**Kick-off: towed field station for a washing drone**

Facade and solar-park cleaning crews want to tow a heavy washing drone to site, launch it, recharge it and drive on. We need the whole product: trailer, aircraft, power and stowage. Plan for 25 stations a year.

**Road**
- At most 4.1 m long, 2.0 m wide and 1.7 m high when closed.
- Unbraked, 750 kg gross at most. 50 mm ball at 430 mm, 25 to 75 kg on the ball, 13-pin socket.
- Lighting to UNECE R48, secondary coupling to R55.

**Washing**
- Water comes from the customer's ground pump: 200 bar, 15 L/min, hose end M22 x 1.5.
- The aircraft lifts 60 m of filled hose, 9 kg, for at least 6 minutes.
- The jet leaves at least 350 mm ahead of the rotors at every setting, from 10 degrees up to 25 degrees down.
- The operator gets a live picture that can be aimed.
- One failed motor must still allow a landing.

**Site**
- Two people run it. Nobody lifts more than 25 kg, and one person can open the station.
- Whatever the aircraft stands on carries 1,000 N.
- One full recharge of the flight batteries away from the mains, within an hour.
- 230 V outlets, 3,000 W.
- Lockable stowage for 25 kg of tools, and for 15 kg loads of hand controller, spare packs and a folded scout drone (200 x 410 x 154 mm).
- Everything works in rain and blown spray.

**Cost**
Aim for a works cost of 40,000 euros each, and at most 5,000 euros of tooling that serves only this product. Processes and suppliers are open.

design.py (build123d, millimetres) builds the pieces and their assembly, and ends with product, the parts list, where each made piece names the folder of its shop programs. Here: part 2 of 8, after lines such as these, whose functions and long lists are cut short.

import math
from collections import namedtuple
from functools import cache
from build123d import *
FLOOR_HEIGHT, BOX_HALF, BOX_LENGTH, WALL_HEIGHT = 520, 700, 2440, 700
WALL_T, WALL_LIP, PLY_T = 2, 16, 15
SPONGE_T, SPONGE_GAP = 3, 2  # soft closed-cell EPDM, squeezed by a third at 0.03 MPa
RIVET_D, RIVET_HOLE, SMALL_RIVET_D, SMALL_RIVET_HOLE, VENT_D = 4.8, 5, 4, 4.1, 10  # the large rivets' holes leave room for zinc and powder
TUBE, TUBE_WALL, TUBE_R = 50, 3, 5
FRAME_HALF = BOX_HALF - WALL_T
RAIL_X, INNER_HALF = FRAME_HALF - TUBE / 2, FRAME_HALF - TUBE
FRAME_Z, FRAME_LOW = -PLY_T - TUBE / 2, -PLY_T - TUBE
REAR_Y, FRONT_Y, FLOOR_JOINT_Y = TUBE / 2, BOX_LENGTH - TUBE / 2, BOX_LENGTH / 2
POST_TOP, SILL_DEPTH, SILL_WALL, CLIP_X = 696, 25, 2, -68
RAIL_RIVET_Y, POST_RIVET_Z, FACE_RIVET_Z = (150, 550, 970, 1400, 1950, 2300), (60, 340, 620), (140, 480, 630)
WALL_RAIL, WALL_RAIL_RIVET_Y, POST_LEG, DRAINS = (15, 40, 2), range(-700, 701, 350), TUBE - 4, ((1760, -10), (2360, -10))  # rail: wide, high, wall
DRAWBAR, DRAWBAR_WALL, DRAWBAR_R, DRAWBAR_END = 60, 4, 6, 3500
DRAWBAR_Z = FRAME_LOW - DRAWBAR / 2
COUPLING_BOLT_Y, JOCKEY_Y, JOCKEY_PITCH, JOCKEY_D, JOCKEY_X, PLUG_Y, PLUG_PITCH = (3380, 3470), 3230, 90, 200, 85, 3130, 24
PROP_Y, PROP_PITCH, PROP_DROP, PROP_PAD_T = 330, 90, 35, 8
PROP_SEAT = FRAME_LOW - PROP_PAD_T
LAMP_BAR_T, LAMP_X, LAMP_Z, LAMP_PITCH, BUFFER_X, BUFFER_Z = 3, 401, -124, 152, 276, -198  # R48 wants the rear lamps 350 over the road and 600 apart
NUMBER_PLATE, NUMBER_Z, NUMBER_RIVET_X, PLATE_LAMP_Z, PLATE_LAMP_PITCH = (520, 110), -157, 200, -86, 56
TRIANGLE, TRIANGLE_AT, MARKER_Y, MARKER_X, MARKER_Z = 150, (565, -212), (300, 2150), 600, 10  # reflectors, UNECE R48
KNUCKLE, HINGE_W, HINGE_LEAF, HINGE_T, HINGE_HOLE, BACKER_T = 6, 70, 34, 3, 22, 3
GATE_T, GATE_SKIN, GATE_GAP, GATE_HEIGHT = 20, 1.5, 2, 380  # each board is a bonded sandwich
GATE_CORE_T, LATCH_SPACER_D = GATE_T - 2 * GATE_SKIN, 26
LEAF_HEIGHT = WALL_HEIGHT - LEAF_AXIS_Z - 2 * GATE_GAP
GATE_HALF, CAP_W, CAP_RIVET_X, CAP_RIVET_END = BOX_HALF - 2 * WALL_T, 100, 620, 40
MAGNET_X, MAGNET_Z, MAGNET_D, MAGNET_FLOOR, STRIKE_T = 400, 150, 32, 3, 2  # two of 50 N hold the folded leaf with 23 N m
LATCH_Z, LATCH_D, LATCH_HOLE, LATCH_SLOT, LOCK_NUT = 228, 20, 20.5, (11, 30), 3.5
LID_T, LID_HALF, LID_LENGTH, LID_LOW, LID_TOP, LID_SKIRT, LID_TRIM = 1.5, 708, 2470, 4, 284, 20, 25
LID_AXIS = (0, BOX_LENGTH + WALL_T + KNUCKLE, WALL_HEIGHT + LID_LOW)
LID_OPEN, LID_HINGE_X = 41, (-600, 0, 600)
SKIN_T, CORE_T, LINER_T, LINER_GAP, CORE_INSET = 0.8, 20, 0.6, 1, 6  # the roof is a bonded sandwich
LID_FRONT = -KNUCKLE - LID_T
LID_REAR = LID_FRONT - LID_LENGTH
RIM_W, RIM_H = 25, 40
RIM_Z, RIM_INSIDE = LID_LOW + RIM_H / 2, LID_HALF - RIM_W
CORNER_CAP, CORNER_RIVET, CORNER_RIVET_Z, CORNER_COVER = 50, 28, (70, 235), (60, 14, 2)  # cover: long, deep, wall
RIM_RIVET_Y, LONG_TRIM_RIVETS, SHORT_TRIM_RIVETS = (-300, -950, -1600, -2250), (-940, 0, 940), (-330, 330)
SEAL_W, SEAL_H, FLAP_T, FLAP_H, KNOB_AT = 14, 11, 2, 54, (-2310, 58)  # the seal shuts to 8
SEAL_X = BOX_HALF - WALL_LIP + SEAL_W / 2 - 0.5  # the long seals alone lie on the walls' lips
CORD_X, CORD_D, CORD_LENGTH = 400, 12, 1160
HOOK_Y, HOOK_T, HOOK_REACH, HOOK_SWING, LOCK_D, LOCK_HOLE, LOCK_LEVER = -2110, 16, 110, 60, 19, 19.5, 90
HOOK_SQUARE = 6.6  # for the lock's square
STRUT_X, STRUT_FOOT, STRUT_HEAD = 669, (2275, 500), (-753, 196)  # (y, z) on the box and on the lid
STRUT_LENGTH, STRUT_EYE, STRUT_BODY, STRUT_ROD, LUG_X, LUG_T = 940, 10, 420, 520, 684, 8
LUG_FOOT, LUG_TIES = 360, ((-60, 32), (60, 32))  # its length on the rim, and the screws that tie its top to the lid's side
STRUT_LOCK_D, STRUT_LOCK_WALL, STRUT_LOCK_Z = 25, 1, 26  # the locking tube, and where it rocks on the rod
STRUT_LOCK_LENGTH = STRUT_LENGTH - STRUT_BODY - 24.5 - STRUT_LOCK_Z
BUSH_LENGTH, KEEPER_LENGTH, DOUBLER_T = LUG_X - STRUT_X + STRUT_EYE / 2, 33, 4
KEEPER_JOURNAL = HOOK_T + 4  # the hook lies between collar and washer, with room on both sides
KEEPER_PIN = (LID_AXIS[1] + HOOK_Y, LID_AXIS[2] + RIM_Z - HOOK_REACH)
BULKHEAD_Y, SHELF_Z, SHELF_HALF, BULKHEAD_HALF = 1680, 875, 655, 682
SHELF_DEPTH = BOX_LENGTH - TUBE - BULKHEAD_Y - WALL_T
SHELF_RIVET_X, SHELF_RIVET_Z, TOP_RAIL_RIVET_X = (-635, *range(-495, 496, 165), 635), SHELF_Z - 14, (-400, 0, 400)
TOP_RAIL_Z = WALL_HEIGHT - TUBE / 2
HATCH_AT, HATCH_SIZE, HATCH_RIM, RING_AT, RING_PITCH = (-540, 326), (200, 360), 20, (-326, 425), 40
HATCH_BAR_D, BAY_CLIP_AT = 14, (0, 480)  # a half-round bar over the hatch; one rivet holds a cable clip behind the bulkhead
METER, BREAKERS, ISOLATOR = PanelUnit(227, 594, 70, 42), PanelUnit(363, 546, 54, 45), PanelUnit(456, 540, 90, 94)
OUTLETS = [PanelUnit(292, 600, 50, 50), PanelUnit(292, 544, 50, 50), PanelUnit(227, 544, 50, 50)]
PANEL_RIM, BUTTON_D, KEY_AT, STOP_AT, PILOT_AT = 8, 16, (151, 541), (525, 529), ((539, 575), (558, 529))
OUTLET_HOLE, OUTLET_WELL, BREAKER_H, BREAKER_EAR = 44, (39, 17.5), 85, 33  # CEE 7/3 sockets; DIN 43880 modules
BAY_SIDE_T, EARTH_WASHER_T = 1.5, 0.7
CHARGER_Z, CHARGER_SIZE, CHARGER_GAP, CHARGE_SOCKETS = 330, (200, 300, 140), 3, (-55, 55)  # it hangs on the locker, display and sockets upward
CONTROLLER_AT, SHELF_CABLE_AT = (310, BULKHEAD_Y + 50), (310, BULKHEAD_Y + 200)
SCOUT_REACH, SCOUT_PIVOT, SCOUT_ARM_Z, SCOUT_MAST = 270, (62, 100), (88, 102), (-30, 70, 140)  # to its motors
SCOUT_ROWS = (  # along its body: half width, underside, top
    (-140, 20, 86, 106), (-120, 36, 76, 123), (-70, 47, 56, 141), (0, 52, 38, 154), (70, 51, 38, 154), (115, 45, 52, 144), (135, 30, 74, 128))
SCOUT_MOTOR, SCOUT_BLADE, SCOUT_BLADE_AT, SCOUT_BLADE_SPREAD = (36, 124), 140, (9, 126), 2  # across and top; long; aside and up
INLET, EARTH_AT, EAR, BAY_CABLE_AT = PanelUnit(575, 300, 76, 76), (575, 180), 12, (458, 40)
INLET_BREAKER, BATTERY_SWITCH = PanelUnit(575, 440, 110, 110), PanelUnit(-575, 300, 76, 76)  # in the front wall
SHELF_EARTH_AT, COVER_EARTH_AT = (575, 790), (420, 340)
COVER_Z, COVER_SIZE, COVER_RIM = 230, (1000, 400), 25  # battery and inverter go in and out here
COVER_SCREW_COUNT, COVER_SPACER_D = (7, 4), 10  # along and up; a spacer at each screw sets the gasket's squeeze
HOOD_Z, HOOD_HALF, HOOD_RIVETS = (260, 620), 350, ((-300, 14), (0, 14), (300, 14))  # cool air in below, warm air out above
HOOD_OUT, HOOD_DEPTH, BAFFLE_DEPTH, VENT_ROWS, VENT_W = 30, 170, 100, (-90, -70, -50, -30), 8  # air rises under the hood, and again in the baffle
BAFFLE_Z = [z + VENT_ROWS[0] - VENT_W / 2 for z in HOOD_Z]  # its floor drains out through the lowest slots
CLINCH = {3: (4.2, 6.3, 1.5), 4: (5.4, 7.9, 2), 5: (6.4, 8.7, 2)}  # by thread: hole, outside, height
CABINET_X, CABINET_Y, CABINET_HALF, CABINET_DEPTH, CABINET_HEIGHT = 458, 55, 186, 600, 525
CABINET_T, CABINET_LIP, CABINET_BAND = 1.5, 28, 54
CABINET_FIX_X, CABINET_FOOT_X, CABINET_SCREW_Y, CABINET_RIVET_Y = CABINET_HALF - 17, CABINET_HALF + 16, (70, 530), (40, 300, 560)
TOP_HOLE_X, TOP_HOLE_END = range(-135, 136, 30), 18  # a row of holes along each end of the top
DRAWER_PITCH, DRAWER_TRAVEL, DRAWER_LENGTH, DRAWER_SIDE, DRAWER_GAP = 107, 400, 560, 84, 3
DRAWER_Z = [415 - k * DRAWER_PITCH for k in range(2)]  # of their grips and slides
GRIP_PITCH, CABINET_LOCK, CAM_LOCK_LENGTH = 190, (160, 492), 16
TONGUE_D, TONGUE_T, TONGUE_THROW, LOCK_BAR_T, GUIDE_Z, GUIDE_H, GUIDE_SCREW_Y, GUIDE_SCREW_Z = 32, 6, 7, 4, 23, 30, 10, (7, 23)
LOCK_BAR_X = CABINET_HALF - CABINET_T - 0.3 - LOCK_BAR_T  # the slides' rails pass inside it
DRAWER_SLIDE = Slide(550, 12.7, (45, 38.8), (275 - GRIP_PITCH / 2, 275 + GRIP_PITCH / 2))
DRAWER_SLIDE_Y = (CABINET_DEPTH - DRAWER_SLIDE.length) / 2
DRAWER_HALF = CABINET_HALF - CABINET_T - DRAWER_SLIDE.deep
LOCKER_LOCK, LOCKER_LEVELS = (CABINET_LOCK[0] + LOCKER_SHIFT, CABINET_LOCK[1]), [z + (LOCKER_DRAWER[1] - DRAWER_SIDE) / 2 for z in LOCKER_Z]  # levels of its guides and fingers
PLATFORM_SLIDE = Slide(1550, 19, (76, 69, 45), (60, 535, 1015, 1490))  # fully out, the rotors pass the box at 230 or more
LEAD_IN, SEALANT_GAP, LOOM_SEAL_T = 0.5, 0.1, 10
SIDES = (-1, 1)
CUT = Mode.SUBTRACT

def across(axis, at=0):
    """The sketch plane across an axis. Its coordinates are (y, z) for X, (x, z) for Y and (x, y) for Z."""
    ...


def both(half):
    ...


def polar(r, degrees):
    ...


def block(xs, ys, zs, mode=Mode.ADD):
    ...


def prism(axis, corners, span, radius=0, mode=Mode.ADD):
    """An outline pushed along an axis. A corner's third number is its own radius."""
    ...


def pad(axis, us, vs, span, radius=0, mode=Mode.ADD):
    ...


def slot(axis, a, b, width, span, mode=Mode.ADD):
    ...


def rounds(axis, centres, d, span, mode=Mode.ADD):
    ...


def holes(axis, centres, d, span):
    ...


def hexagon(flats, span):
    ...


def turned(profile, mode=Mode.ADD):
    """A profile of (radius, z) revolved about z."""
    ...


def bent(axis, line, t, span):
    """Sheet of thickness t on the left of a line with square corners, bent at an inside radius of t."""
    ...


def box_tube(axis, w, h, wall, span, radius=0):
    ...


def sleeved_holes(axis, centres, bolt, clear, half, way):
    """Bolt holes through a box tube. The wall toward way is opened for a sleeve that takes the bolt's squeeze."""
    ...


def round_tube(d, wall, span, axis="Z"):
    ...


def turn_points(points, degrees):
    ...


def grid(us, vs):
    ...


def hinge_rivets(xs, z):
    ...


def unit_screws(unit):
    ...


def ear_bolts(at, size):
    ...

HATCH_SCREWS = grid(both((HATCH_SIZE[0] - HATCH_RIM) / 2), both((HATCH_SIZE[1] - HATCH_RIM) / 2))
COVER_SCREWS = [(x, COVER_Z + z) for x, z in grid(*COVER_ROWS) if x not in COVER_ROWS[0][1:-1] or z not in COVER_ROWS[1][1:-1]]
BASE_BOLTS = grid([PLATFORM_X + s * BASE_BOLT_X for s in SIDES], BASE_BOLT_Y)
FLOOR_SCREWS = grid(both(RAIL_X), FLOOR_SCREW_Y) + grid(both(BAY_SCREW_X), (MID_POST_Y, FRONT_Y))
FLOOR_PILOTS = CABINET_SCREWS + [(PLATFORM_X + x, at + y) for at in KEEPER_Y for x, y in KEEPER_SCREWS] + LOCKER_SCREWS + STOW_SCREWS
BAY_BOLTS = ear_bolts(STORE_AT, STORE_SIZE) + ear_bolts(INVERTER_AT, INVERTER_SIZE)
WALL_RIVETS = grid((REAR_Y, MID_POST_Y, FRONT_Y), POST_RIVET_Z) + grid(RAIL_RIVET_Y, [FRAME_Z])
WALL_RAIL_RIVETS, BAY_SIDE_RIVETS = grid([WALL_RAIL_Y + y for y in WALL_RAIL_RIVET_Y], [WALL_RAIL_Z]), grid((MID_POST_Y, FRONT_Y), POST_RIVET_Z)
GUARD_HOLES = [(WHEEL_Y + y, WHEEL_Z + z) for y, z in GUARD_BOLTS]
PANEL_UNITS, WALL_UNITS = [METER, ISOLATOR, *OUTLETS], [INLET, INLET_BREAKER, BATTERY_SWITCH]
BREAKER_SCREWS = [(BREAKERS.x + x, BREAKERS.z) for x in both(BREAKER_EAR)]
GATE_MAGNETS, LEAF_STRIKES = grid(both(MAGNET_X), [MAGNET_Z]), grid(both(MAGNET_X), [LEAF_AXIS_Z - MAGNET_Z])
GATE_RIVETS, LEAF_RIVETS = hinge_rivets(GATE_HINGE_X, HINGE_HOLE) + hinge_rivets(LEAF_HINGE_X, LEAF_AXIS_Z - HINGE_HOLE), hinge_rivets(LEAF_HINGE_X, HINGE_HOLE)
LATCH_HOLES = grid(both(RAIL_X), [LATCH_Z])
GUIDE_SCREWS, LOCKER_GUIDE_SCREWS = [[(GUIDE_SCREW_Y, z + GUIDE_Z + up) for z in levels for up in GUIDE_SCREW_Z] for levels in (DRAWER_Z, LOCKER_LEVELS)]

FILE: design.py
def make_prop_bracket():
    with BuildPart() as bracket:
        pad("Z", both(22), both(PROP_PITCH / 2 + 12), (-4, 0), 4)
        for x in (-19.2, 15.2):
            pad("X", (-26, 22), (-PROP_DROP - 40, -4), (x, x + 4))
        block(both(19), (-26, -15), (-PROP_DROP - 40, -PROP_DROP - 20))  # the leg stands against this
        rounds("X", [(0, -PROP_DROP)], 10, both(21))
        holes("Z", grid([0], both(PROP_PITCH / 2)), 6.6, (-4, 0))
    return bracket.part


def make_prop_leg():
    ground = PROP_DROP - FLOOR_HEIGHT - PROP_SEAT
    with BuildPart() as leg:
        rounds("X", [(0, 0)], 30, both(15))
        block(both(15), both(15), (ground + 120, 0))
        block(both(11), both(11), (ground, 0))
        pad("Z", both(24), both(32), (ground, ground + 7), 8)
        rounds("X", [(0, 0)], -2 * ground, both(24), Mode.INTERSECT)  # the sole is curved about the pivot
        holes("X", [(0, 0)], 10.1, both(15))
    return leg.part


def make_tow_coupling():
    """For a 50 mm ball, its centre 430 over the road."""
    ball, half = COUPLING_BOLT_Y[1] - COUPLING_BOLT_Y[0] + 150, DRAWBAR / 2
    with BuildPart() as coupling:
        prism("Z", [(-half - 4, -25), (half + 4, -25), (half + 4, ball + 34, 30), (-half - 4, ball + 34, 30)], (-half, half + 4))
        block(both(half + 0.3), (-25, ball - 50), (-half, half), CUT)
        with Locations((0, ball, 5)):
            Sphere(25.2, mode=CUT)
        holes("Z", [(0, ball)], 50.4, (-half, 5))
        prism("X", [(ball - 15, half), (ball - 15, half + 40, 12), (ball - 60, half + 78, 12), (40, half + 78), (40, half + 64), (ball - 66, half + 64), (ball - 40, half + 34), (ball - 40, half)], both(11))
        holes("Z", [(0, 0), (0, COUPLING_BOLT_Y[1] - COUPLING_BOLT_Y[0])], 13, (0, half + 4))
    return coupling.part


JOCKEY_HUB = (JOCKEY_X, -50, JOCKEY_D / 2 - FLOOR_HEIGHT - DRAWBAR_Z)


def make_jockey_leg():
    x, y, z = JOCKEY_HUB
    with BuildPart() as leg:
        pad("X", both(JOCKEY_PITCH / 2 + 18), both(28), (DRAWBAR / 2, DRAWBAR / 2 + 6), 6)
        block((DRAWBAR / 2, x), both(20), both(28))
        rounds("Z", [(x, 0)], 60, both(35))
        rounds("Z", [(x, 0)], 48, (z + 112, 250))
        rounds("Z", [(x, 0)], 12, (250, 285))
        slot("Z", (x, 0), (x, 100), 14, (278, 286))
        rounds("Z", [(x, 100)], 26, (286, 340))  # crank
        block((x - 36, x + 36), both(28), (z + 108, z + 114))
        for side in (x - 36, x + 30.2):
            prism("X", [(y - 18, z - 18, 10), (y + 18, z - 18, 10), (28, z + 110), (-28, z + 110)], (side, side + 5.8))
        rounds("X", [(y, z)], 20, (x - 36, x + 36))
        holes("X", grid(both(JOCKEY_PITCH / 2), [0]), 11, (0, DRAWBAR / 2 + 6))
    return leg.part


def make_jockey_wheel():
    r = JOCKEY_D / 2
    with BuildPart() as wheel:
        turned([(10.05, -30), (18, -30), (22, -6), (62, -6), (70, -25), (r, -25, 16), (r, 25, 16), (70, 25), (62, 6), (22, 6), (18, 30), (10.05, 30)])
    return wheel.part


def make_trailer_plug():
    """The 13-pin plug, parked in its holder."""
    with BuildPart() as plug:
        pad("Z", (-12, 62), both(20), (0, 4), 5)
        rounds("Y", [(40, 22)], 42, (-30, 25))
        rounds("Y", [(40, 22)], 24, (25, 70))
        holes("Z", grid([0], both(PLUG_PITCH / 2)), RIVET_HOLE, (0, 4))
    return plug.part


def make_cable_clip():
    with BuildPart() as clip:
        prism("Y", [(-8, 0), (9, 0), (9, 6.4), (23, 6.4), (23, 0), (26, 0), (26, 9, 3), (6, 9, 3), (6, 3), (-8, 3)], both(6))
        holes("Z", [(0, 0)], RIVET_HOLE, (0, 3))
    return clip.part


def make_rear_lamp():
    with BuildPart() as lamp:
        pad("Y", both(100), both(45), (-25, 0), 12)
        fillet(lamp.edges().group_by(Axis.Y)[0], 5)
        holes("Y", grid(both(LAMP_PITCH / 2), [0]), 5, (-10, 0))
    return lamp.part


def make_plate_lamp():
    with BuildPart() as lamp:
        pad("Y", both(40), both(12), (-16, 0), 5)
        holes("Y", grid(both(PLATE_LAMP_PITCH / 2), [0]), 5, (-10, 0))
    return lamp.part


def make_plate_holder():
    w, h = NUMBER_PLATE
    with BuildPart() as holder:
        pad("Y", both(w / 2), both(h / 2), (-6, 0), 8)
        pad("Y", both(w / 2 - 4), both(h / 2 - 4), (-6, -2), 5, CUT)
        holes("Y", grid(both(NUMBER_RIVET_X), [0]), RIVET_HOLE, (-2, 0))
    return holder.part


def make_triangle():
    with BuildPart() as triangle:
        prism("Y", [(-TRIANGLE / 2, 0), (TRIANGLE / 2, 0), (0, TRIANGLE * math.sin(math.radians(60)))], (-6, 0))
    return triangle.part


GATE_BUFFER = TUBE + SILL_DEPTH - GATE_T


def make_gate_buffer():
    with BuildPart() as buffer:
        turned([(0, -12), (3, -12), (3, 0), (15, 0), (13, GATE_BUFFER), (0, GATE_BUFFER)])
    return buffer.part


# ======== Floor and walls ========
def floor_panel(start, end, posts):
    """Origin over the panel's rear edge; it is cut back along the stretch where posts stand."""
    def on(points):
        return [(x, y - start) for x, y in points if start < y < end]
    with BuildPart() as panel:
        block(both(FRAME_HALF), (0, end - start), (-PLY_T, 0))
        for side in SIDES:
            pad("Z", sorted((side * (INNER_HALF - 1), side * (BOX_HALF + 20))), [y - start for y in posts], (-PLY_T, 0), 5, CUT)
        with Locations(*on(FLOOR_SCREWS)):
            CounterSinkHole(3.3, 6.72, PLY_T, 90)
        for points, d in ((BASE_BOLTS, 9), (FLOOR_PILOTS, 3.4), (BAY_BOLTS, 6.6)):
            if on(points):
                holes("Z", on(points), d, (-PLY_T, 0))
    return panel.part


def make_rear_floor():
    return floor_panel(0, FLOOR_JOINT_Y, (-20, TUBE + 1))


def make_front_floor():
    return floor_panel(FLOOR_JOINT_Y, BOX_LENGTH, (BULKHEAD_Y, BOX_LENGTH + 20))


def side_wall(side):
    with BuildPart() as wall:
        bent("Y", [(0, FRAME_LOW), (0, WALL_HEIGHT), (-WALL_LIP, WALL_HEIGHT)], WALL_T, (0, BOX_LENGTH))
        holes("X", WALL_RIVETS + WALL_RAIL_RIVETS, RIVET_HOLE, (-WALL_T, 0))
        holes("X", DRAINS, VENT_D, (-WALL_T, 0))  # of the strut's well
        holes("X", [KEEPER_PIN, *GUARD_HOLES], 6.6, (-WALL_T, 0))
        if side < 0:
            mirror(about=Plane.YZ, mode=Mode.REPLACE)
    return wall.part


def make_left_wall():
    return side_wall(-1)


def make_right_wall():
    return side_wall(1)


def unit_window(unit, span):
    if unit in OUTLETS:
        holes("Y", [unit[:2]], OUTLET_HOLE, span)
    else:
        pad("Y", [unit.x + s * (unit.w / 2 - PANEL_RIM) for s in SIDES], [unit.z + s * (unit.h / 2 - PANEL_RIM) for s in SIDES], span, 2, CUT)
    holes("Y", unit_screws(unit), CLINCH[3][0], span)


def vents(k, span):
    """Slots under hood k, and the rivet holes of hood and baffle."""
    for side, z in grid(SIDES, VENT_ROWS):
        slot("Y", (side * 20, HOOD_Z[k] + z), (side * (HOOD_HALF - 50), HOOD_Z[k] + z), VENT_W, span, CUT)
    holes("Y", [(x, at) for x, z in HOOD_RIVETS for at in (HOOD_Z[k] + z, BAFFLE_Z[k] - z)], RIVET_HOLE, span)


def cover_outline(inset, span, mode):
    pad("Y", both(COVER_SIZE[0] / 2 - inset), [COVER_Z + z for z in both(COVER_SIZE[1] / 2 - inset)], span, 10, mode)


def make_front_wall():
    span = (0, WALL_T)
    with BuildPart() as wall:
        pad("Y", both(BOX_HALF), (FRAME_LOW, WALL_HEIGHT), span, 2)
        holes("Y", grid(both(RAIL_X), FACE_RIVET_Z) + hinge_rivets(LID_HINGE_X, LID_AXIS[2] - HINGE_HOLE), RIVET_HOLE, span)
        holes("Y", [EARTH_AT], 6.6, span)
        for unit in WALL_UNITS:
            unit_window(unit, span)
        cover_outline(COVER_RIM, span, CUT)
        holes("Y", COVER_SCREWS, CLINCH[5][0], span)
        vents(1, span)
    return wall.part


def make_bay_cover():
    span = (0, WALL_T)
    with BuildPart() as cover:
        cover_outline(0, span, Mode.ADD)
        holes("Y", COVER_SCREWS, 6, span)
        holes("Y", [COVER_EARTH_AT], 6.6, span)
        vents(0, span)
    return cover.part


def make_cover_gasket():
    span = (0, SPONGE_T)
    with BuildPart() as gasket:
        cover_outline(0, span, Mode.ADD)
        cover_outline(COVER_RIM, span, CUT)
        holes("Y", COVER_SCREWS, COVER_SPACER_D, span)  # the sponge keeps the spacers while the cover is off
    return gasket.part


def vent_shroud(depth):
    """Shut at the top and at both ends; its flange, its ends and its corners are sealed to the wall."""
    end = HOOD_HALF - WALL_T
    with BuildPart() as shroud:
        bent("X", [(0, 24), (0, 0), (HOOD_OUT, 0), (HOOD_OUT, -depth)], WALL_T, both(end - WALL_T))
        bent("Z", [(-end, 0), (-end, HOOD_OUT), (end, HOOD_OUT), (end, 0)], WALL_T, (-depth, -WALL_T))
        holes("Y", HOOD_RIVETS, RIVET_HOLE, (0, WALL_T))
    return shroud.part


def make_vent_hood():
    return vent_shroud(HOOD_DEPTH)


def make_vent_baffle():
    """It stands upside down behind the slots, as a trough that catches what is blown in."""
    return vent_shroud(BAFFLE_DEPTH)


def make_wall_doubler():
    """It spreads the pull of a lid hook"""
    with BuildPart() as plate:
        pad("Z", both(34), both(34), (0, DOUBLER_T), 10)
        holes("Z", [(0, 0)], 6.6, (0, DOUBLER_T))
    return plate.part


def make_bay_side():
    """It shuts the bay off from the strut's open well, and reaches up inside the shelf's skirt"""
    rear, step, under, top = BULKHEAD_Y + WALL_T + 0.5, BOX_LENGTH - TUBE - 0.5, WALL_HEIGHT - TUBE - 1, SHELF_Z - WALL_T - 1
    span = both(BAY_SIDE_T / 2)
    with BuildPart() as side:
        prism("X", [(rear, 0), (BOX_LENGTH - 1, 0), (BOX_LENGTH - 1, under), (step, under), (step, top), (rear, top)], span, 2)
        holes("X", BAY_SIDE_RIVETS, RIVET_HOLE, span)
        holes("X", [STRUT_FOOT], 16, span)  # for the strut's screw
    return side.part


def make_bulkhead():
    span, step = (0, WALL_T), POST_TOP - 15
    half = [(BULKHEAD_HALF, 0), (BULKHEAD_HALF, step), (SHELF_HALF, step), (SHELF_HALF, SHELF_Z)]
    with BuildPart() as panel:
        prism("Y", half + [(-x, z) for x, z in half[::-1]], span, 2)
        holes("Y", grid(both(RAIL_X), FACE_RIVET_Z) + grid(SHELF_RIVET_X, [SHELF_RIVET_Z]) + [(RING_AT[0] + x, RING_AT[1]) for x in both(RING_PITCH / 2)], RIVET_HOLE, span)
        for unit in PANEL_UNITS:
            unit_window(unit, span)
        pad("Y", *[[c + s * (size / 2 + 0.5) for s in SIDES] for c, size in zip(BREAKERS[:2], BREAKERS[2:])], span, 1, CUT)
        holes("Y", BREAKER_SCREWS, 3.4, span)
        holes("Y", [KEY_AT, STOP_AT, *PILOT_AT], BUTTON_D + 0.2, span)
        holes("Y", [BAY_CABLE_AT], 16, span)
        holes("Y", [BAY_CLIP_AT], RIVET_HOLE, span)
        pad("Y", *[[c + s * (size / 2 - HATCH_RIM) for s in SIDES] for c, size in zip(HATCH_AT, HATCH_SIZE)], span, 8, CUT)
        holes("Y", [(HATCH_AT[0] + x, HATCH_AT[1] + z) for x, z in HATCH_SCREWS], CLINCH[4][0], span)
        holes("Y", [EARTH_AT], 6.6, span)
    return panel.part


def make_shelf():
    """Origin at the middle of its top rear edge."""
    low, skirt = TOP_RAIL_Z - 18 - SHELF_Z, LID_AXIS[2] - SHELF_Z
    with BuildPart() as shelf:
        bent("X", [(SHELF_DEPTH, low), (SHELF_DEPTH, 0), (0, 0), (0, -25)], WALL_T, both(INNER_HALF - 3))
        bent("Y", [(SHELF_HALF, skirt), (SHELF_HALF, 0), (-SHELF_HALF, 0), (-SHELF_HALF, skirt)], WALL_T, (2 * WALL_T, SHELF_DEPTH - 2 * WALL_T))
        holes("Y", grid(SHELF_RIVET_X, [SHELF_RIVET_Z - SHELF_Z]), RIVET_HOLE, (0, WALL_T))
        holes("Z", [(SHELF_CABLE_AT[0], SHELF_CABLE_AT[1] - BULKHEAD_Y - WALL_T)], 12, (-WALL_T, 0))  # the controller's charging lead
        holes("Y", grid(TOP_RAIL_RIVET_X, [TOP_RAIL_Z - SHELF_Z]), RIVET_HOLE, (SHELF_DEPTH - WALL_T, SHELF_DEPTH))
        holes("Y", [(SHELF_EARTH_AT[0], SHELF_EARTH_AT[1] - SHELF_Z)], 6.6, (SHELF_DEPTH - WALL_T, SHELF_DEPTH))
    return shelf.part


def hatch_plate():
    pad("Y", both(HATCH_SIZE[0] / 2), both(HATCH_SIZE[1] / 2), (-WALL_T, 0), 8)
    holes("Y", HATCH_SCREWS, 4.5, (-WALL_T, 0))


def make_hatch():
    with BuildPart() as hatch:
        hatch_plate()
    return hatch.part

def make_hatch_frame():
    with BuildPart() as frame:
        hatch_plate()
        pad("Y", both(HATCH_SIZE[0] / 2 - HATCH_RIM), both(HATCH_SIZE[1] / 2 - HATCH_RIM), (-WALL_T, 0), 6, CUT)
    return frame.part


def make_hatch_bar():
    with BuildPart() as bar:
        rounds("X", [(0, 0)], HATCH_BAR_D, both(HATCH_SIZE[0] / 2))
        split(bisect_by=Plane.XZ)
    return bar.part


def make_lashing_ring():
    with BuildPart() as ring:
        with Locations(Location((0, -4, 0), (90, 0, 0))):
            Torus(28, 3)
        split(bisect_by=Plane.XY)
        pad("Y", both(33), both(9), (-3, 0), 4)
        holes("Y", grid(both(RING_PITCH / 2), [0]), RIVET_HOLE, (-3, 0))
    return ring.part


# ======== Electrics of the trailer, bought. Panel units face -y ========
def panel_flange(unit):
    pad("Y", both(unit.w / 2), both(unit.h / 2), (-3, 0), 3)
    holes("Y", [(x - unit.x, z - unit.z) for x, z in unit_screws(unit)], 3.4, (-3, 0))


def panel_unit(unit, depth):
    panel_flange(unit)
    pad("Y", both(unit.w / 2 - PANEL_RIM - 0.3), both(unit.h / 2 - PANEL_RIM - 0.3), (0, depth), 2)


def make_meter():
    with BuildPart() as meter:
        panel_unit(METER, 40)
        pad("Y", both(26), both(13), (-5, -3), 1)
    return meter.part


def make_outlet():
    """CEE 7/3: the plug's well lies behind the flap and passes through the panel."""
    well, deep = OUTLET_WELL
    with BuildPart() as outlet:
        panel_flange(OUTLETS[0])
        rounds("Y", [(0, 0)], OUTLET_HOLE - 0.6, (-9, 35))
        holes("Y", [(0, 0)], well, (-9, deep - 9))
        holes("Y", grid(both(9.5), [0]), 5.5, (0, deep + 10))
        rounds("Y", [(0, 0)], OUTLET_HOLE, (-12, -9.5))
        block(both(10), (-13, -3), (20, 24))  # hinge of its flap
    return outlet.part


def make_breakers():
    with BuildPart() as breakers:
        block(both(BREAKERS.w / 2), (WALL_T, 60), both(BREAKER_H / 2))
        block(both(BREAKERS.w / 2), (-12, WALL_T), both(BREAKERS.h / 2))
        block(both(BREAKER_EAR + 6), (WALL_T, 60), both(8))  # the bracket of their rail, behind the panel
        holes("Y", grid(both(BREAKER_EAR), [0]), 3, (WALL_T, 12))
        for x in (-18, 0, 18):
            prism("X", [(-12, -10), (-22, -12), (-22, -7), (-12, 0)], (x - 6, x + 6))
    return breakers.part


def make_isolator():
    with BuildPart() as switch:
        panel_unit(ISOLATOR, 70)
        pad("Y", both(37), both(39), (-14, -3), 8)
        rounds("Y", [(0, 0)], 62, (-24, -14))
        slot("Y", (0, -23), (0, 23), 14, (-42, -24))
    return switch.part


def make_mains_inlet():
    with BuildPart() as inlet:
        panel_unit(INLET, 40)
        round_tube(56, 4, (-45, -3), "Y")
        rounds("Y", [polar(12.5, a) for a in (30, 150, 270)], 6, (-35, -3))
    return inlet.part


def make_inlet_breaker():
    with BuildPart() as breaker:
        panel_unit(INLET_BREAKER, 60)
        pad("Y", both(40), both(40), (-24, -3), 5)  # its sealed flap
    return breaker.part


def make_battery_switch():
    with BuildPart() as switch:
        panel_unit(BATTERY_SWITCH, 55)
        rounds("Y", [(0, 0)], 56, (-16, -3))
        slot("Y", (0, -20), (0, 20), 12, (-32, -16))
    return switch.part


def panel_button(head, height):
    with BuildPart() as button:
        turned([(0, -32), (BUTTON_D / 2, -32), (BUTTON_D / 2, 0), (10, 0), (10, height / 2), (head / 2, height / 2), (head / 2, height, height / 5), (0, height)])
    return button.part


def thin_nut(d, flats, height):
    with BuildPart() as nut:
        hexagon(flats, (0, height))
        holes("Z", [(0, 0)], d, (0, height))
    return nut.part


def make_panel_nut():
    return thin_nut(BUTTON_D, 19, 4)


def floor_unit(size):
    """A cased unit with two feet and cooling ribs."""
    w, d, h = size
    with BuildPart() as unit:
        pad("Z", both(w / 2), both(d / 2), (0, h), 8)
        pad("Z", both(w / 2 + 2 * EAR), both(d / 3 + EAR), (0, 3), 4)
        holes("Z", ear_bolts((0, 0), size), 6.6, (0, 3))
        with Locations((0, 0, h)), GridLocations(w / 9, 0, 7, 1):
            Box(w / 22, d * 0.7, 8, mode=CUT)
    return unit.part


def make_charger():
    """Its +y end is the top."""
    end = CHARGER_SIZE[1] / 2
    with BuildPart() as charger:
        add(floor_unit(CHARGER_SIZE))
        pad("Y", both(60), (20, 65), (end - 2, end), 3, CUT)  # display
        for x in CHARGE_SOCKETS:
            pad("Y", (x - 16, x + 16), (92, 112), (end, end + 6), 4)
    return charger.part


def make_controller():
    with BuildPart() as case:
        pad("Y", both(150), (0, 170), (0, 70), 16)
        fillet(case.edges().filter_by(Plane.XZ), 6)
        pad("Y", (-84, 62), (30, 132), (0, 2), 3, CUT)
        prism("Y", [(-92, 168), (-92, 208, 10), (92, 208, 10), (92, 168), (80, 168), (80, 196), (-80, 196), (-80, 168)], (26, 42))
        prism("Y", [(-70, 168), (-70, 190, 14), (70, 190, 14), (70, 168), (61, 168), (61, 182, 8), (-61, 182, 8), (-61, 168)], (10, 20))
        pad("Y", both(32), (140, 156), (-1.5, 0), 3)
        rounds("Y", grid(both(118), [44]), 38, (-3, 0))
        rounds("Y", grid(both(118), [44]), 13, (-26, 0))
        rounds("Y", [(-124, 140), (-102, 140), (92, 142), (-108, 82), (104, 82)], 12, (-6, 0))
    return case.part


def make_controller_screen():
    with BuildPart() as screen:
        pad("Y", (-84, 62), (30, 132), (0, 2), 3)
    return screen.part


def make_controller_stop():
    with BuildPart() as button:
        pad("Y", (114, 138), (126, 162), (-12, 0), 5)
    return button.part


SCOUT_ARM = Vector(polar(SCOUT_REACH, 45)) - SCOUT_PIVOT
SCOUT_PIVOTS = grid(both(SCOUT_PIVOT[0]), both(SCOUT_PIVOT[1]))


def oval(plane, w, h, at=(0, 0)):
    """A full, round-cornered section for a loft."""
    with BuildSketch(plane, mode=Mode.PRIVATE) as section:
        with Locations(at):
            RectangleRounded(w, h, 0.42 * min(w, h))
    return section.sketch.face()


def make_scout_drone():
    (low, high), (x, y, z) = SCOUT_ARM_Z, SCOUT_MAST
    with BuildPart() as scout:
        loft([oval(across("Y", at), 2 * half, top - under, (0, (top + under) / 2)) for at, half, under, top in SCOUT_ROWS])
        for at, ear in grid(both(SCOUT_PIVOT[1]), ((low - 6, low - 0.1), (high + 0.1, high + 6))):
            slot("Z", (-SCOUT_PIVOT[0], at), (SCOUT_PIVOT[0], at), 20, ear)
        rounds("Z", SCOUT_PIVOTS, 6, (low - 4, high + 4))
        block((x - 12.1, x + 12.1), (y - 100, y + 12.5), (z - 12.5, z + 20), CUT)  # the mast folds into this
        rounds("X", [(y, z)], 6, (x - 13, x + 13))
        for side in SIDES:  # two bowed legs on each side, each standing on its own foot
            for end in SIDES:
                loft([oval(across("Z", up), w, long, (side * out, 20 + end * reach)) for up, w, long, out, reach in ((0, 12, 26, 66, 72), (32, 11, 20, 57, 58), (78, 16, 34, 30, 36))], ruled=True)
        rounds("Z", [(0, -100)], 24, (58, 88))
        slot("Y", (0, 61), (34, 61), 10, (-108, -92))
        slot("X", (-100, 58), (-100, 32), 22, (31, 39))
        loft([oval(across("Y", at), w, h, (0, 30)) for at, w, h in ((-132, 58, 42), (-112, 64, 46), (-74, 50, 38))], ruled=True)  # its camera
        holes("Y", [(-11, 30)], 24, (-132, -129))
        holes("Y", grid([15], (23, 37)), 10, (-132, -129))
    return scout.part


def make_scout_arm():
    """From its pivot along x, tapering to its motor."""
    reach, (d, top), middle = SCOUT_ARM.length, SCOUT_MOTOR, sum(SCOUT_ARM_Z) / 2
    with BuildPart() as arm:
        turned([(0, middle - 15), (10, middle - 15), (d / 2, middle - 5), (d / 2, middle + 8), (d / 2 - 3, middle + 9.5), (d / 2, middle + 11), (d / 2, top - 7), (7, top - 4), (7, top - 2), (0, top - 2)])
        slot("Z", (0, -SCOUT_BLADE_AT[0]), (0, SCOUT_BLADE_AT[0]), 13, (top - 2, SCOUT_BLADE_AT[1]))
        add(arm.part.moved(Location((reach, 0, 0))), mode=Mode.REPLACE)
        rounds("Z", [(0, 0)], 16, SCOUT_ARM_Z)
        loft([oval(across("X", at), w, h, (0, middle)) for at, w, h in ((0, 13, 13), (24, 15, 13), (45, 19, 19), (reach - 8, 13, 13))], ruled=True)
        holes("Z", [(0, 0)], 6.1, SCOUT_ARM_Z)
    return arm.part


def make_scout_blade():
    """From its screw along x."""
    with BuildPart() as blade:
        for at, chord, t, twist, rise in ((0, 9, 3, 0, 2.2), (0.12, 13, 3, 15, 3), (0.33, 24, 3, 32, 6), (0.7, 19, 2, 22, 7), (1, 8, 1.5, 14, 8)):
            with BuildSketch(across("X", at * SCOUT_BLADE)), Locations((0, rise)):
                Polygon(*turn_points([(-chord / 2, 0), (0, -t / 2), (chord / 2, 0), (chord / 4, t / 2), (-chord / 8, t / 2)], twist), align=None)
        loft(ruled=True)
        rounds("Z", [(0, 0)], 12, (0, 4.5))
    return blade.part


def make_scout_mast():
    with BuildPart() as mast:
        turned([(0, -12), (11.9, -12, 11), (11.9, 14), (10, 22), (11.9, 30), (11.9, 94, 4), (0, 94)])
        holes("X", [(0, 0)], 6.1, both(12))
    return mast.part


# ======== Tailgate ========
def butt_leaf(way, hole=RIVET_HOLE):
    """One leaf, toward way * z, with its knuckle."""
    block(both(HINGE_W / 2), (KNUCKLE - HINGE_T, KNUCKLE), (0, way * HINGE_LEAF))
    rounds("X", [(0, 0)], 2 * KNUCKLE, both(HINGE_W / 2))
    holes("Y", hinge_rivets([0], way * HINGE_HOLE), hole, (0, KNUCKLE))


def make_fixed_leaf():
    with BuildPart() as leaf:
        butt_leaf(-1)
        block(both(HINGE_W / 4 + 0.1), both(KNUCKLE + 1), (-KNUCKLE - 0.3, KNUCKLE + 1), CUT)
        rounds("X", [(0, 0)], 6, both(HINGE_W / 2))
    return leaf.part


def make_moving_leaf(hole=RIVET_HOLE):
    with BuildPart() as leaf:
        butt_leaf(1, hole)
        for side in SIDES:
            block((side * HINGE_W / 4, side * HINGE_W), both(KNUCKLE + 1), (-KNUCKLE - 1, KNUCKLE + 0.3), CUT)
        holes("X", [(0, 0)], 6.1, both(HINGE_W))
    return leaf.part


def cap_rivet_z(height):
    return GATE_GAP + CAP_RIVET_END, GATE_GAP + height - CAP_RIVET_END


def gate_board(height, rivets):
    """The outer pan of a board."""
    inner, low, top = KNUCKLE + GATE_T, GATE_GAP, GATE_GAP + height
    with BuildPart() as board:
        bent("X", [(inner, top), (KNUCKLE, top), (KNUCKLE, low), (inner, low)], GATE_SKIN, both(GATE_HALF))
        holes("Y", rivets, RIVET_HOLE, (KNUCKLE, inner))
        holes("Y", LATCH_HOLES, LATCH_HOLE, (KNUCKLE, inner))
    return board.part


def gate_back(height):
    """The inner pan, bonded into the outer one."""
    inner, edge, inset = KNUCKLE + GATE_T, KNUCKLE + 3 * GATE_SKIN, GATE_SKIN + SEALANT_GAP
    low, top = GATE_GAP + inset, GATE_GAP + height - inset
    with BuildPart() as back:
        bent("X", [(edge, low), (inner, low), (inner, top), (edge, top)], GATE_SKIN, both(GATE_HALF))
        holes("Y", grid(both(CAP_RIVET_X), cap_rivet_z(height)), RIVET_HOLE, (KNUCKLE, inner))
        holes("Y", LATCH_HOLES, LATCH_HOLE, (KNUCKLE, inner))
    return back.part


def gate_core(height, rivets):
    span = (KNUCKLE + GATE_SKIN, KNUCKLE + GATE_SKIN + GATE_CORE_T)
    with BuildPart() as core:
        block(both(GATE_HALF - GATE_GAP), span, (GATE_GAP + CORE_INSET, GATE_GAP + height - CORE_INSET))
        holes("Y", rivets + grid(both(CAP_RIVET_X), cap_rivet_z(height)), 2 * RIVET_D, span)
        holes("Y", LATCH_HOLES, LATCH_SPACER_D + 1, span)
    return core.part


def make_gate_board():
    return gate_board(GATE_HEIGHT, GATE_RIVETS + GATE_MAGNETS)


def make_leaf_board():
    return gate_board(LEAF_HEIGHT, LEAF_RIVETS + LEAF_STRIKES)


def make_gate_back():
    return gate_back(GATE_HEIGHT)


def make_leaf_back():
    return gate_back(LEAF_HEIGHT)


def make_leaf_magnet():
    top, r = 2 * KNUCKLE - STRIKE_T, RIVET_HOLE / 2
    with BuildPart() as magnet:
        turned([(r, 0), (MAGNET_D / 2, 0), (MAGNET_D / 2, top, 1), (6.5, top), (6.5, MAGNET_FLOOR), (r, MAGNET_FLOOR)])
    return magnet.part


def sponge_strip(size, length):
    """Along x, stuck on at z = 0."""
    with BuildPart() as strip:
        block(both(length / 2), both(size[0] / 2), (0, size[1]))
    return strip.part


def gate_cap(height, side):
    face = KNUCKLE + GATE_T + WALL_T
    with BuildPart() as cap:
        bent("Z", [(0, KNUCKLE), (0, face), (-CAP_W, face)], WALL_T, (GATE_GAP, GATE_GAP + height))
        holes("Y", grid([CAP_RIVET_X - BOX_HALF], cap_rivet_z(height)), RIVET_HOLE, (face - WALL_T, face))
        holes("Y", [(RAIL_X - BOX_HALF, LATCH_Z)], LATCH_D + 10, (face - WALL_T, face))
        if side < 0:
            mirror(about=Plane.YZ, mode=Mode.REPLACE)
    return cap.part


def make_left_gate_cap():
    return gate_cap(GATE_HEIGHT, -1)


def make_right_gate_cap():
    return gate_cap(GATE_HEIGHT, 1)


def make_left_leaf_cap():
    return gate_cap(LEAF_HEIGHT, -1)


def make_right_leaf_cap():
    return gate_cap(LEAF_HEIGHT, 1)


LATCH_LENGTH = GATE_T + LOCK_NUT + 0.5


def lock_housing(d, length):
    """A threaded housing, its flange on z = 0."""
    with BuildPart() as housing:
        turned([(6.05, -length), (d / 2, -length), (d / 2, 0), (d / 2 + 4, 0), (d / 2 + 3, 2), (6.05, 2), (6.05, -4), (4.05, -4), (4.05, 2 - length), (6.05, 2 - length)])
    return housing.part


def lock_spindle(length):
    """It is captive in its housing between two collars."""
    turned([(0, -length), (6, -length), (6, 1.9 - length), (4, 1.9 - length), (4, -3.9), (6, -3.9), (6, 2), (0, 2)])


def make_latch_spindle():
    reach = SILL_DEPTH + TUBE_WALL + 0.5  # to the inside of the post
    with BuildPart() as spindle:
        lock_spindle(LATCH_LENGTH)
        rounds("Z", [(0, 0)], 8, (-reach, -LATCH_LENGTH))
        slot("Z", (0, -5.5), (0, 5.5), 8, (-reach - 6, -reach))
        block(both(3), both(3), (-2, 2), CUT)  # square key
    return spindle.part


# ======== Lid ========
def make_long_rim():
    with BuildPart() as rim:
        box_tube("Y", RIM_W, RIM_H, LID_T, (LID_REAR, LID_FRONT))
        holes("X", grid(RIM_RIVET_Y, [0]), RIVET_HOLE, both(RIM_W))
        holes("X", [(HOOK_Y, 0)], LOCK_HOLE, both(RIM_W))
    return rim.part


def make_front_rim():
    with BuildPart() as rim:
        box_tube("X", RIM_W, RIM_H, LID_T, both(RIM_INSIDE))
        sleeved_holes("Y", hinge_rivets(LID_HINGE_X, HINGE_HOLE - RIM_Z), 6, 6.6, RIM_W, -1)
    return rim.part


def make_hinge_backer():
    """It spreads the pull of a hinge's bolts over the rim"""
    with BuildPart() as plate:
        pad("Y", both(HINGE_W / 2 + 10), both(RIM_H / 2 - 4), (-BACKER_T, 0), 4)
        holes("Y", hinge_rivets([0], 0), 6.6, (-BACKER_T, 0))
    return plate.part


def make_rear_rim():
    with BuildPart() as rim:
        box_tube("X", RIM_W, RIM_H, LID_T, both(RIM_INSIDE))
        holes("Y", [(CORD_X + x, 0) for x in both(RING_PITCH / 2)], RIVET_HOLE, (0, RIM_W))
    return rim.part


def make_strut_lug():
    """Its long foot spreads the strut's push along the rim, and its ties keep it from leaning."""
    foot, (tie, top), half = LID_LOW + RIM_H - STRUT_HEAD[1], LUG_TIES[1], LUG_FOOT / 2
    with BuildPart() as lug:
        prism("X", [(-half, foot), (half, foot), (half, foot + 8), (tie + 12, top + 14, 15), (-tie - 12, top + 14, 15), (-half, foot + 8)], both(LUG_T / 2))
        prism("X", [(50 - half, foot + 28), (half - 50, foot + 28), (tie, -35), (-tie, -35)], both(LUG_T), 12, CUT)
        holes("X", [(0, 0), *LUG_TIES], 6, both(LUG_T))
    return lug.part


LID_PANEL_TOP, LID_MID = LID_TOP - LID_T - SKIN_T, (LID_REAR + LID_FRONT) / 2
TRIM_RIVET_Z = LID_TOP - 15
SIDE_TRIM_RIVETS, END_TRIM_RIVETS = grid([LID_MID + y for y in LONG_TRIM_RIVETS], [TRIM_RIVET_Z]), grid(SHORT_TRIM_RIVETS, [TRIM_RIVET_Z])
SIDE_CORNER_RIVETS = grid((LID_REAR + CORNER_RIVET, LID_FRONT - CORNER_RIVET), CORNER_RIVET_Z)
END_CORNER_RIVETS = grid(both(LID_HALF - CORNER_RIVET), CORNER_RIVET_Z)
TIE_SCREWS = [(STRUT_HEAD[0] + y, STRUT_HEAD[1] + z) for y, z in LUG_TIES]
SIDE_PANEL_RIVETS = SIDE_CORNER_RIVETS + grid(RIM_RIVET_Y, [RIM_Z]) + SIDE_TRIM_RIVETS


def make_lid_side():
    with BuildPart() as panel:
        pad("X", (LID_REAR, LID_FRONT), (LID_LOW, LID_PANEL_TOP), both(LID_T / 2), 1)
        holes("X", SIDE_PANEL_RIVETS, RIVET_HOLE, both(LID_T))
        holes("X", [(HOOK_Y, RIM_Z)], LOCK_HOLE, both(LID_T))
        holes("X", [KNOB_AT, *TIE_SCREWS], 6.6, both(LID_T))
    return panel.part


def lid_end(low, bolts=()):
    with BuildPart() as panel:
        pad("Y", both(LID_HALF), (low, LID_PANEL_TOP), both(LID_T / 2), 1)
        holes("Y", END_CORNER_RIVETS + END_TRIM_RIVETS, RIVET_HOLE, both(LID_T))
        if bolts:
            holes("Y", bolts, 6.6, both(LID_T))
    return panel.part


def make_lid_front():
    return lid_end(LID_LOW, hinge_rivets(LID_HINGE_X, HINGE_HOLE))


def make_lid_rear():
    return lid_end(LID_LOW - LID_SKIRT)


def make_lid_skin():
    with BuildPart() as skin:
        pad("Z", both(LID_HALF + LID_T - 0.2), (LID_REAR - LID_T + 0.2, LID_FRONT + LID_T - 0.2), (LID_PANEL_TOP, LID_PANEL_TOP + SKIN_T), 3)
    return skin.part


def make_roof_core():
    with BuildPart() as core:
        block(both(LID_HALF - CORE_INSET), both(LID_LENGTH / 2 - CORE_INSET), (0, CORE_T))
    return core.part


def make_roof_liner():
    """The sandwich's lower face, bonded under the core."""
    with BuildPart() as liner:
        pad("Z", both(LID_HALF - LINER_GAP), both(LID_LENGTH / 2 - LINER_GAP), (-LINER_T, 0), 3)
    return liner.part


def edge_trim(length, rivets):
    """An angle along x; origin on its outer corner, its legs toward +y and +z."""
    with BuildPart() as trim:
        prism("X", [(0, 0), (LID_TRIM, 0), (LID_TRIM, LID_T), (LID_T, LID_T), (LID_T, LID_TRIM), (0, LID_TRIM)], both(length / 2 - CORNER_CAP - 0.5))
        holes("Y", grid(rivets, [LID_TOP - TRIM_RIVET_Z]), RIVET_HOLE, (0, LID_T))
    return trim.part


def make_long_trim():
    return edge_trim(LID_LENGTH, LONG_TRIM_RIVETS)


def make_short_trim():
    return edge_trim(2 * LID_HALF, SHORT_TRIM_RIVETS)


def make_corner_cap():
    """Origin at the corner of the rim."""
    out = 2 * LID_T
    with BuildPart() as cap:
        bent("Z", [(out, -CORNER_CAP), (out, out), (-CORNER_CAP, out)], LID_T, (LID_LOW, LID_TOP))
        holes("X", grid([-CORNER_RIVET], CORNER_RIVET_Z), RIVET_HOLE, (0, out))
        holes("Y", grid([-CORNER_RIVET], CORNER_RIVET_Z), RIVET_HOLE, (0, out))
    return cap.part


def make_corner_cover():
    """Bedded in sealant over the seams of a corner; origin on top of the lid, over the corner of the rim."""
    reach, deep, wall = CORNER_COVER
    inside = 2 * LID_T + SEALANT_GAP
    with BuildPart() as cover:
        pad("Z", (-reach, inside + wall), (-reach, inside + wall), (-deep, wall), 3)
        block((-reach, inside), (-reach, inside), (-deep, 0), CUT)
        block((1 - CORNER_CAP, 0), (1 - CORNER_CAP, 0), (-LID_T, 0))
    return cover.part


SEAL_ENDS = (LID_REAR + 15, LID_FRONT - 15)
LONG_SEAL, SHORT_SEAL = SEAL_ENDS[1] - SEAL_ENDS[0] + SEAL_W, 2 * SEAL_X - SEAL_W


def make_lid_flap():
    with BuildPart() as flap:
        pad("Y", both(LID_HALF), (-FLAP_H, 0), (0, FLAP_T), 3)
    return flap.part


def make_lid_knob():
    with BuildPart() as knob:
        turned([(3, 0), (7, 0), (7, 16), (13, 20, 3), (13, 30, 4), (0, 30), (0, 12), (3, 12)])
    return knob.part


def make_reflector():
    with BuildPart() as reflector:
        pad("Y", both(25), both(8), (-4, 0), 2)
    return reflector.part


def make_lid_hook():
    """It hangs down when shut; its throat opens toward the rear, over a ramp of 10 degrees."""
    pin = -HOOK_REACH
    with BuildPart() as hook:
        prism("X", [(-15, 22, 12), (-15, -60, 20), (-6, pin + 22, 10), (4.5, pin + 12, 6), (4.5, pin - 4.3, 4), (-8, pin - 4.3, 2), (-42, pin - 10, 1),
                    (-26, pin - 26, 10), (24, pin - 26, 18), (26, -60, 30), (15, 22, 12)], both(HOOK_T / 2))
        pad("X", both(HOOK_SQUARE / 2), both(HOOK_SQUARE / 2), both(HOOK_T), 0, CUT)
    return hook.part


LOCK_LENGTH = LID_T + RIM_W + LOCK_NUT + 0.5
HOOK_SEAT, TONGUE_SEAT = LOCK_LENGTH + 0.2, CAM_LOCK_LENGTH + 0.2


def cam_spindle(length, seat, square):
    """Its square carries a hook or a tongue."""
    lock_spindle(length)
    rounds("Z", [(0, 0)], 12, (-seat, -length))
    pad("Z", both(3.2), both(3.2), (0.2 - seat - square, -seat), 0.8)
    holes("Z", [(0, 0)], 4, (-seat - square, 11 - seat - square))


def make_lock_spindle():
    with BuildPart() as spindle:
        cam_spindle(LOCK_LENGTH, HOOK_SEAT, HOOK_T)
        rounds("Z", [(0, 0)], 12, (2, 6))
        slot("Z", (0, 0), (0, LOCK_LEVER), 14, (5, 12))
    return spindle.part


def bush_profile(length, journal=STRUT_EYE + 0.4):
    collar = length - journal
    return [(3.05, 0), (8, 0), (8, collar), (4, collar), (4, length), (3.05, length)]


def make_strut_bush():
    with BuildPart() as bush:
        turned(bush_profile(BUSH_LENGTH))
    return bush.part


def make_keeper_bush():
    with BuildPart() as bush:
        turned(bush_profile(KEEPER_LENGTH, KEEPER_JOURNAL))
    return bush.part


def strut_eye():
    rounds("X", [(0, 0)], 16, both(STRUT_EYE / 2 - 0.1))
    block(both(STRUT_EYE / 2 - 0.1), both(6), (0, 24))
    holes("X", [(0, 0)], 8.1, both(STRUT_EYE))


def make_strut_tube():
    guide = STRUT_LENGTH - STRUT_ROD  # the piston stops on this
    with BuildPart() as tube:
        strut_eye()
        turned([(0, 24), (11, 24, 3), (11, STRUT_BODY + 24, 3), (5.05, STRUT_BODY + 24), (5.05, guide), (9.55, guide), (9.55, 34), (0, 34)])
    return tube.part


def make_strut_rod():
    with BuildPart() as rod:
        strut_eye()
        rounds("Z", [(0, 0)], 10, (24, STRUT_ROD))
        rounds("Z", [(0, 0)], 19, (STRUT_ROD, STRUT_ROD + 12))
    return rod.part


def make_strut_lock():
    """At full length its spring tips it under the cylinder's end, and the lid can't come down until it is pushed straight"""
    r, floor = STRUT_LOCK_D / 2, 1.9
    with BuildPart() as tube:
        turned([(5.2, -floor), (r, -floor), (r, STRUT_LOCK_LENGTH), (r - STRUT_LOCK_WALL, STRUT_LOCK_LENGTH), (r - STRUT_LOCK_WALL, floor), (5.2, floor)])
    return tube.part


# ======== Slides, bought: length along y, the fixed face on x = 0 ========
def slide_member(size, k):
    """Member k, from the outer one in."""
    last, half, span = k == len(size.heights) - 1, size.heights[k] / 2, (0, size.length)
    back, track = k * 4.2 if not last else size.deep - 8, size.deep - 5.5
    with BuildPart() as member:
        block((back, size.deep - (0 if last else 2)), span, both(half))
        if not last:
            room = size.heights[k + 1] / 2
            block((back + (3 if k else 4), size.deep), span, both(room + 0.1), CUT)
            holes("Y", grid([track], both(room)), 3.2, span)
        if k:
            rounds("Y", grid([track], both(half)), 3, span)
        if last or not k:
            holes("X", grid(size.holes, [0]), slide_screw(size), (0, size.deep))
        if last:
            block((back, size.deep - 5), span, both(half - 4), CUT)
    return member.part


def slide_screw(size):
    return 5 if size == PLATFORM_SLIDE else 4


# ======== Cabinets ========
CABINET_SLIDE_HOLES = grid([DRAWER_SLIDE_Y + y for y in DRAWER_SLIDE.holes], DRAWER_Z)


def make_cabinet_side():
    """Origin at the middle of its outer foot, so that it serves on either side."""
    top, mid = CABINET_HEIGHT - CABINET_T, CABINET_DEPTH / 2
    with BuildPart() as side:
        bent("Y", [(CABINET_LIP, CABINET_T), (0, CABINET_T), (0, top), (-CABINET_LIP, top)], CABINET_T, both(mid - 2 * CABINET_T - 0.5))
        holes("X", [(y - mid, z) for y, z in CABINET_SLIDE_HOLES], 4.5, (-CABINET_T, 0))
        holes("X", [(y - mid, z) for y, z in GUIDE_SCREWS], 3.2, (-CABINET_T, 0))
        holes("Z", [(CABINET_FOOT_X - CABINET_HALF, y - mid) for y in CABINET_SCREW_Y], 5.3, (0, CABINET_T))
        holes("Z", [(CABINET_FIX_X - CABINET_HALF, y - mid) for y in CABINET_RIVET_Y], RIVET_HOLE, (top - CABINET_T, top))
    return side.part


def make_cabinet_top():
    with BuildPart() as top:
        bent("X", [(CABINET_DEPTH, 0), (0, 0), (0, -CABINET_BAND)], CABINET_T, both(CABINET_HALF))
        holes("Z", grid(both(CABINET_FIX_X), CABINET_RIVET_Y), RIVET_HOLE, (-CABINET_T, 0))
        holes("Z", grid(TOP_HOLE_X, (TOP_HOLE_END, CABINET_DEPTH - TOP_HOLE_END)), 4, (-CABINET_T, 0))
        holes("Y", [(CABINET_LOCK[0], CABINET_LOCK[1] - CABINET_HEIGHT)], LOCK_HOLE, (0, CABINET_T))
    return top.part


def make_lock_barrel():
    with BuildPart() as barrel:
        cam_spindle(CAM_LOCK_LENGTH, TONGUE_SEAT, TONGUE_T)
        block(both(0.8), both(3.5), (-6, 2), CUT)  # keyway
    return barrel.part


TONGUE_AT, LOCK_BAR_Y = polar(TONGUE_THROW, 135), TONGUE_SEAT + (TONGUE_T - LOCK_BAR_T) / 2


def make_lock_tongue():
    """An eccentric: a quarter turn lowers the lock bar."""
    with BuildPart() as tongue:
        rounds("Z", [TONGUE_AT], TONGUE_D, (-TONGUE_T, 0))
        pad("Z", both(3.3), both(3.3), (-TONGUE_T, 0), 0, CUT)
    return tongue.part


def lock_bar(levels):
    """Its fork rides on the eccentric, and a finger drops into the notch of each drawer"""
    middle, jaw, span = CABINET_LOCK[1] + TONGUE_AT[1], TONGUE_D / 2 + 0.15, (0, LOCK_BAR_T)
    with BuildPart() as bar:
        block((LOCK_BAR_X, LOCK_BAR_X + LOCK_BAR_T), span, (levels[-1] + GUIDE_Z, middle + jaw + 8))
        for side in SIDES:
            block((CABINET_LOCK[0] - TONGUE_D / 2, LOCK_BAR_X), span, [middle + side * z for z in (jaw, jaw + 8)])
        for z in levels:
            block((DRAWER_HALF - 8, LOCK_BAR_X), span, [z + DRAWER_SIDE / 2 + up for up in (1.5, 11.5)])
    return bar.part


def make_lock_bar():
    return lock_bar(DRAWER_Z)


def make_locker_bar():
    return lock_bar(LOCKER_LEVELS)


def make_bar_guide():
    """It backs a finger against the drawer's pull. Origin on the inside of the cabinet's side"""
    spine, way = LOCK_BAR_X - CABINET_HALF + CABINET_T, (LOCK_BAR_Y - 0.3, LOCK_BAR_Y + LOCK_BAR_T + 0.3)
    with BuildPart() as guide:
        block((1 - DRAWER_SLIDE.deep, 0), (4, DRAWER_SLIDE_Y - 0.2), (0, GUIDE_H))
        block((spine - 0.3, 0), way, (0, GUIDE_H), CUT)
        block((-DRAWER_SLIDE.deep, 0), way, (9, GUIDE_H), CUT)
        holes("X", grid([GUIDE_SCREW_Y], GUIDE_SCREW_Z), 2.3, (-DRAWER_SLIDE.deep, 0))
    return guide.part


def back_panel(half):
    with BuildPart() as back:
        bent("Z", [(half, -18), (half, 0), (-half, 0), (-half, -18)], CABINET_T, (4, CABINET_HEIGHT - 6))
    return back.part


def make_cabinet_back():
    return back_panel(CABINET_HALF - CABINET_T)

def slide_screws_of(slide):
    return [(DRAWER_SLIDE_Y + y - CABINET_T, 0) for y in slide.holes]
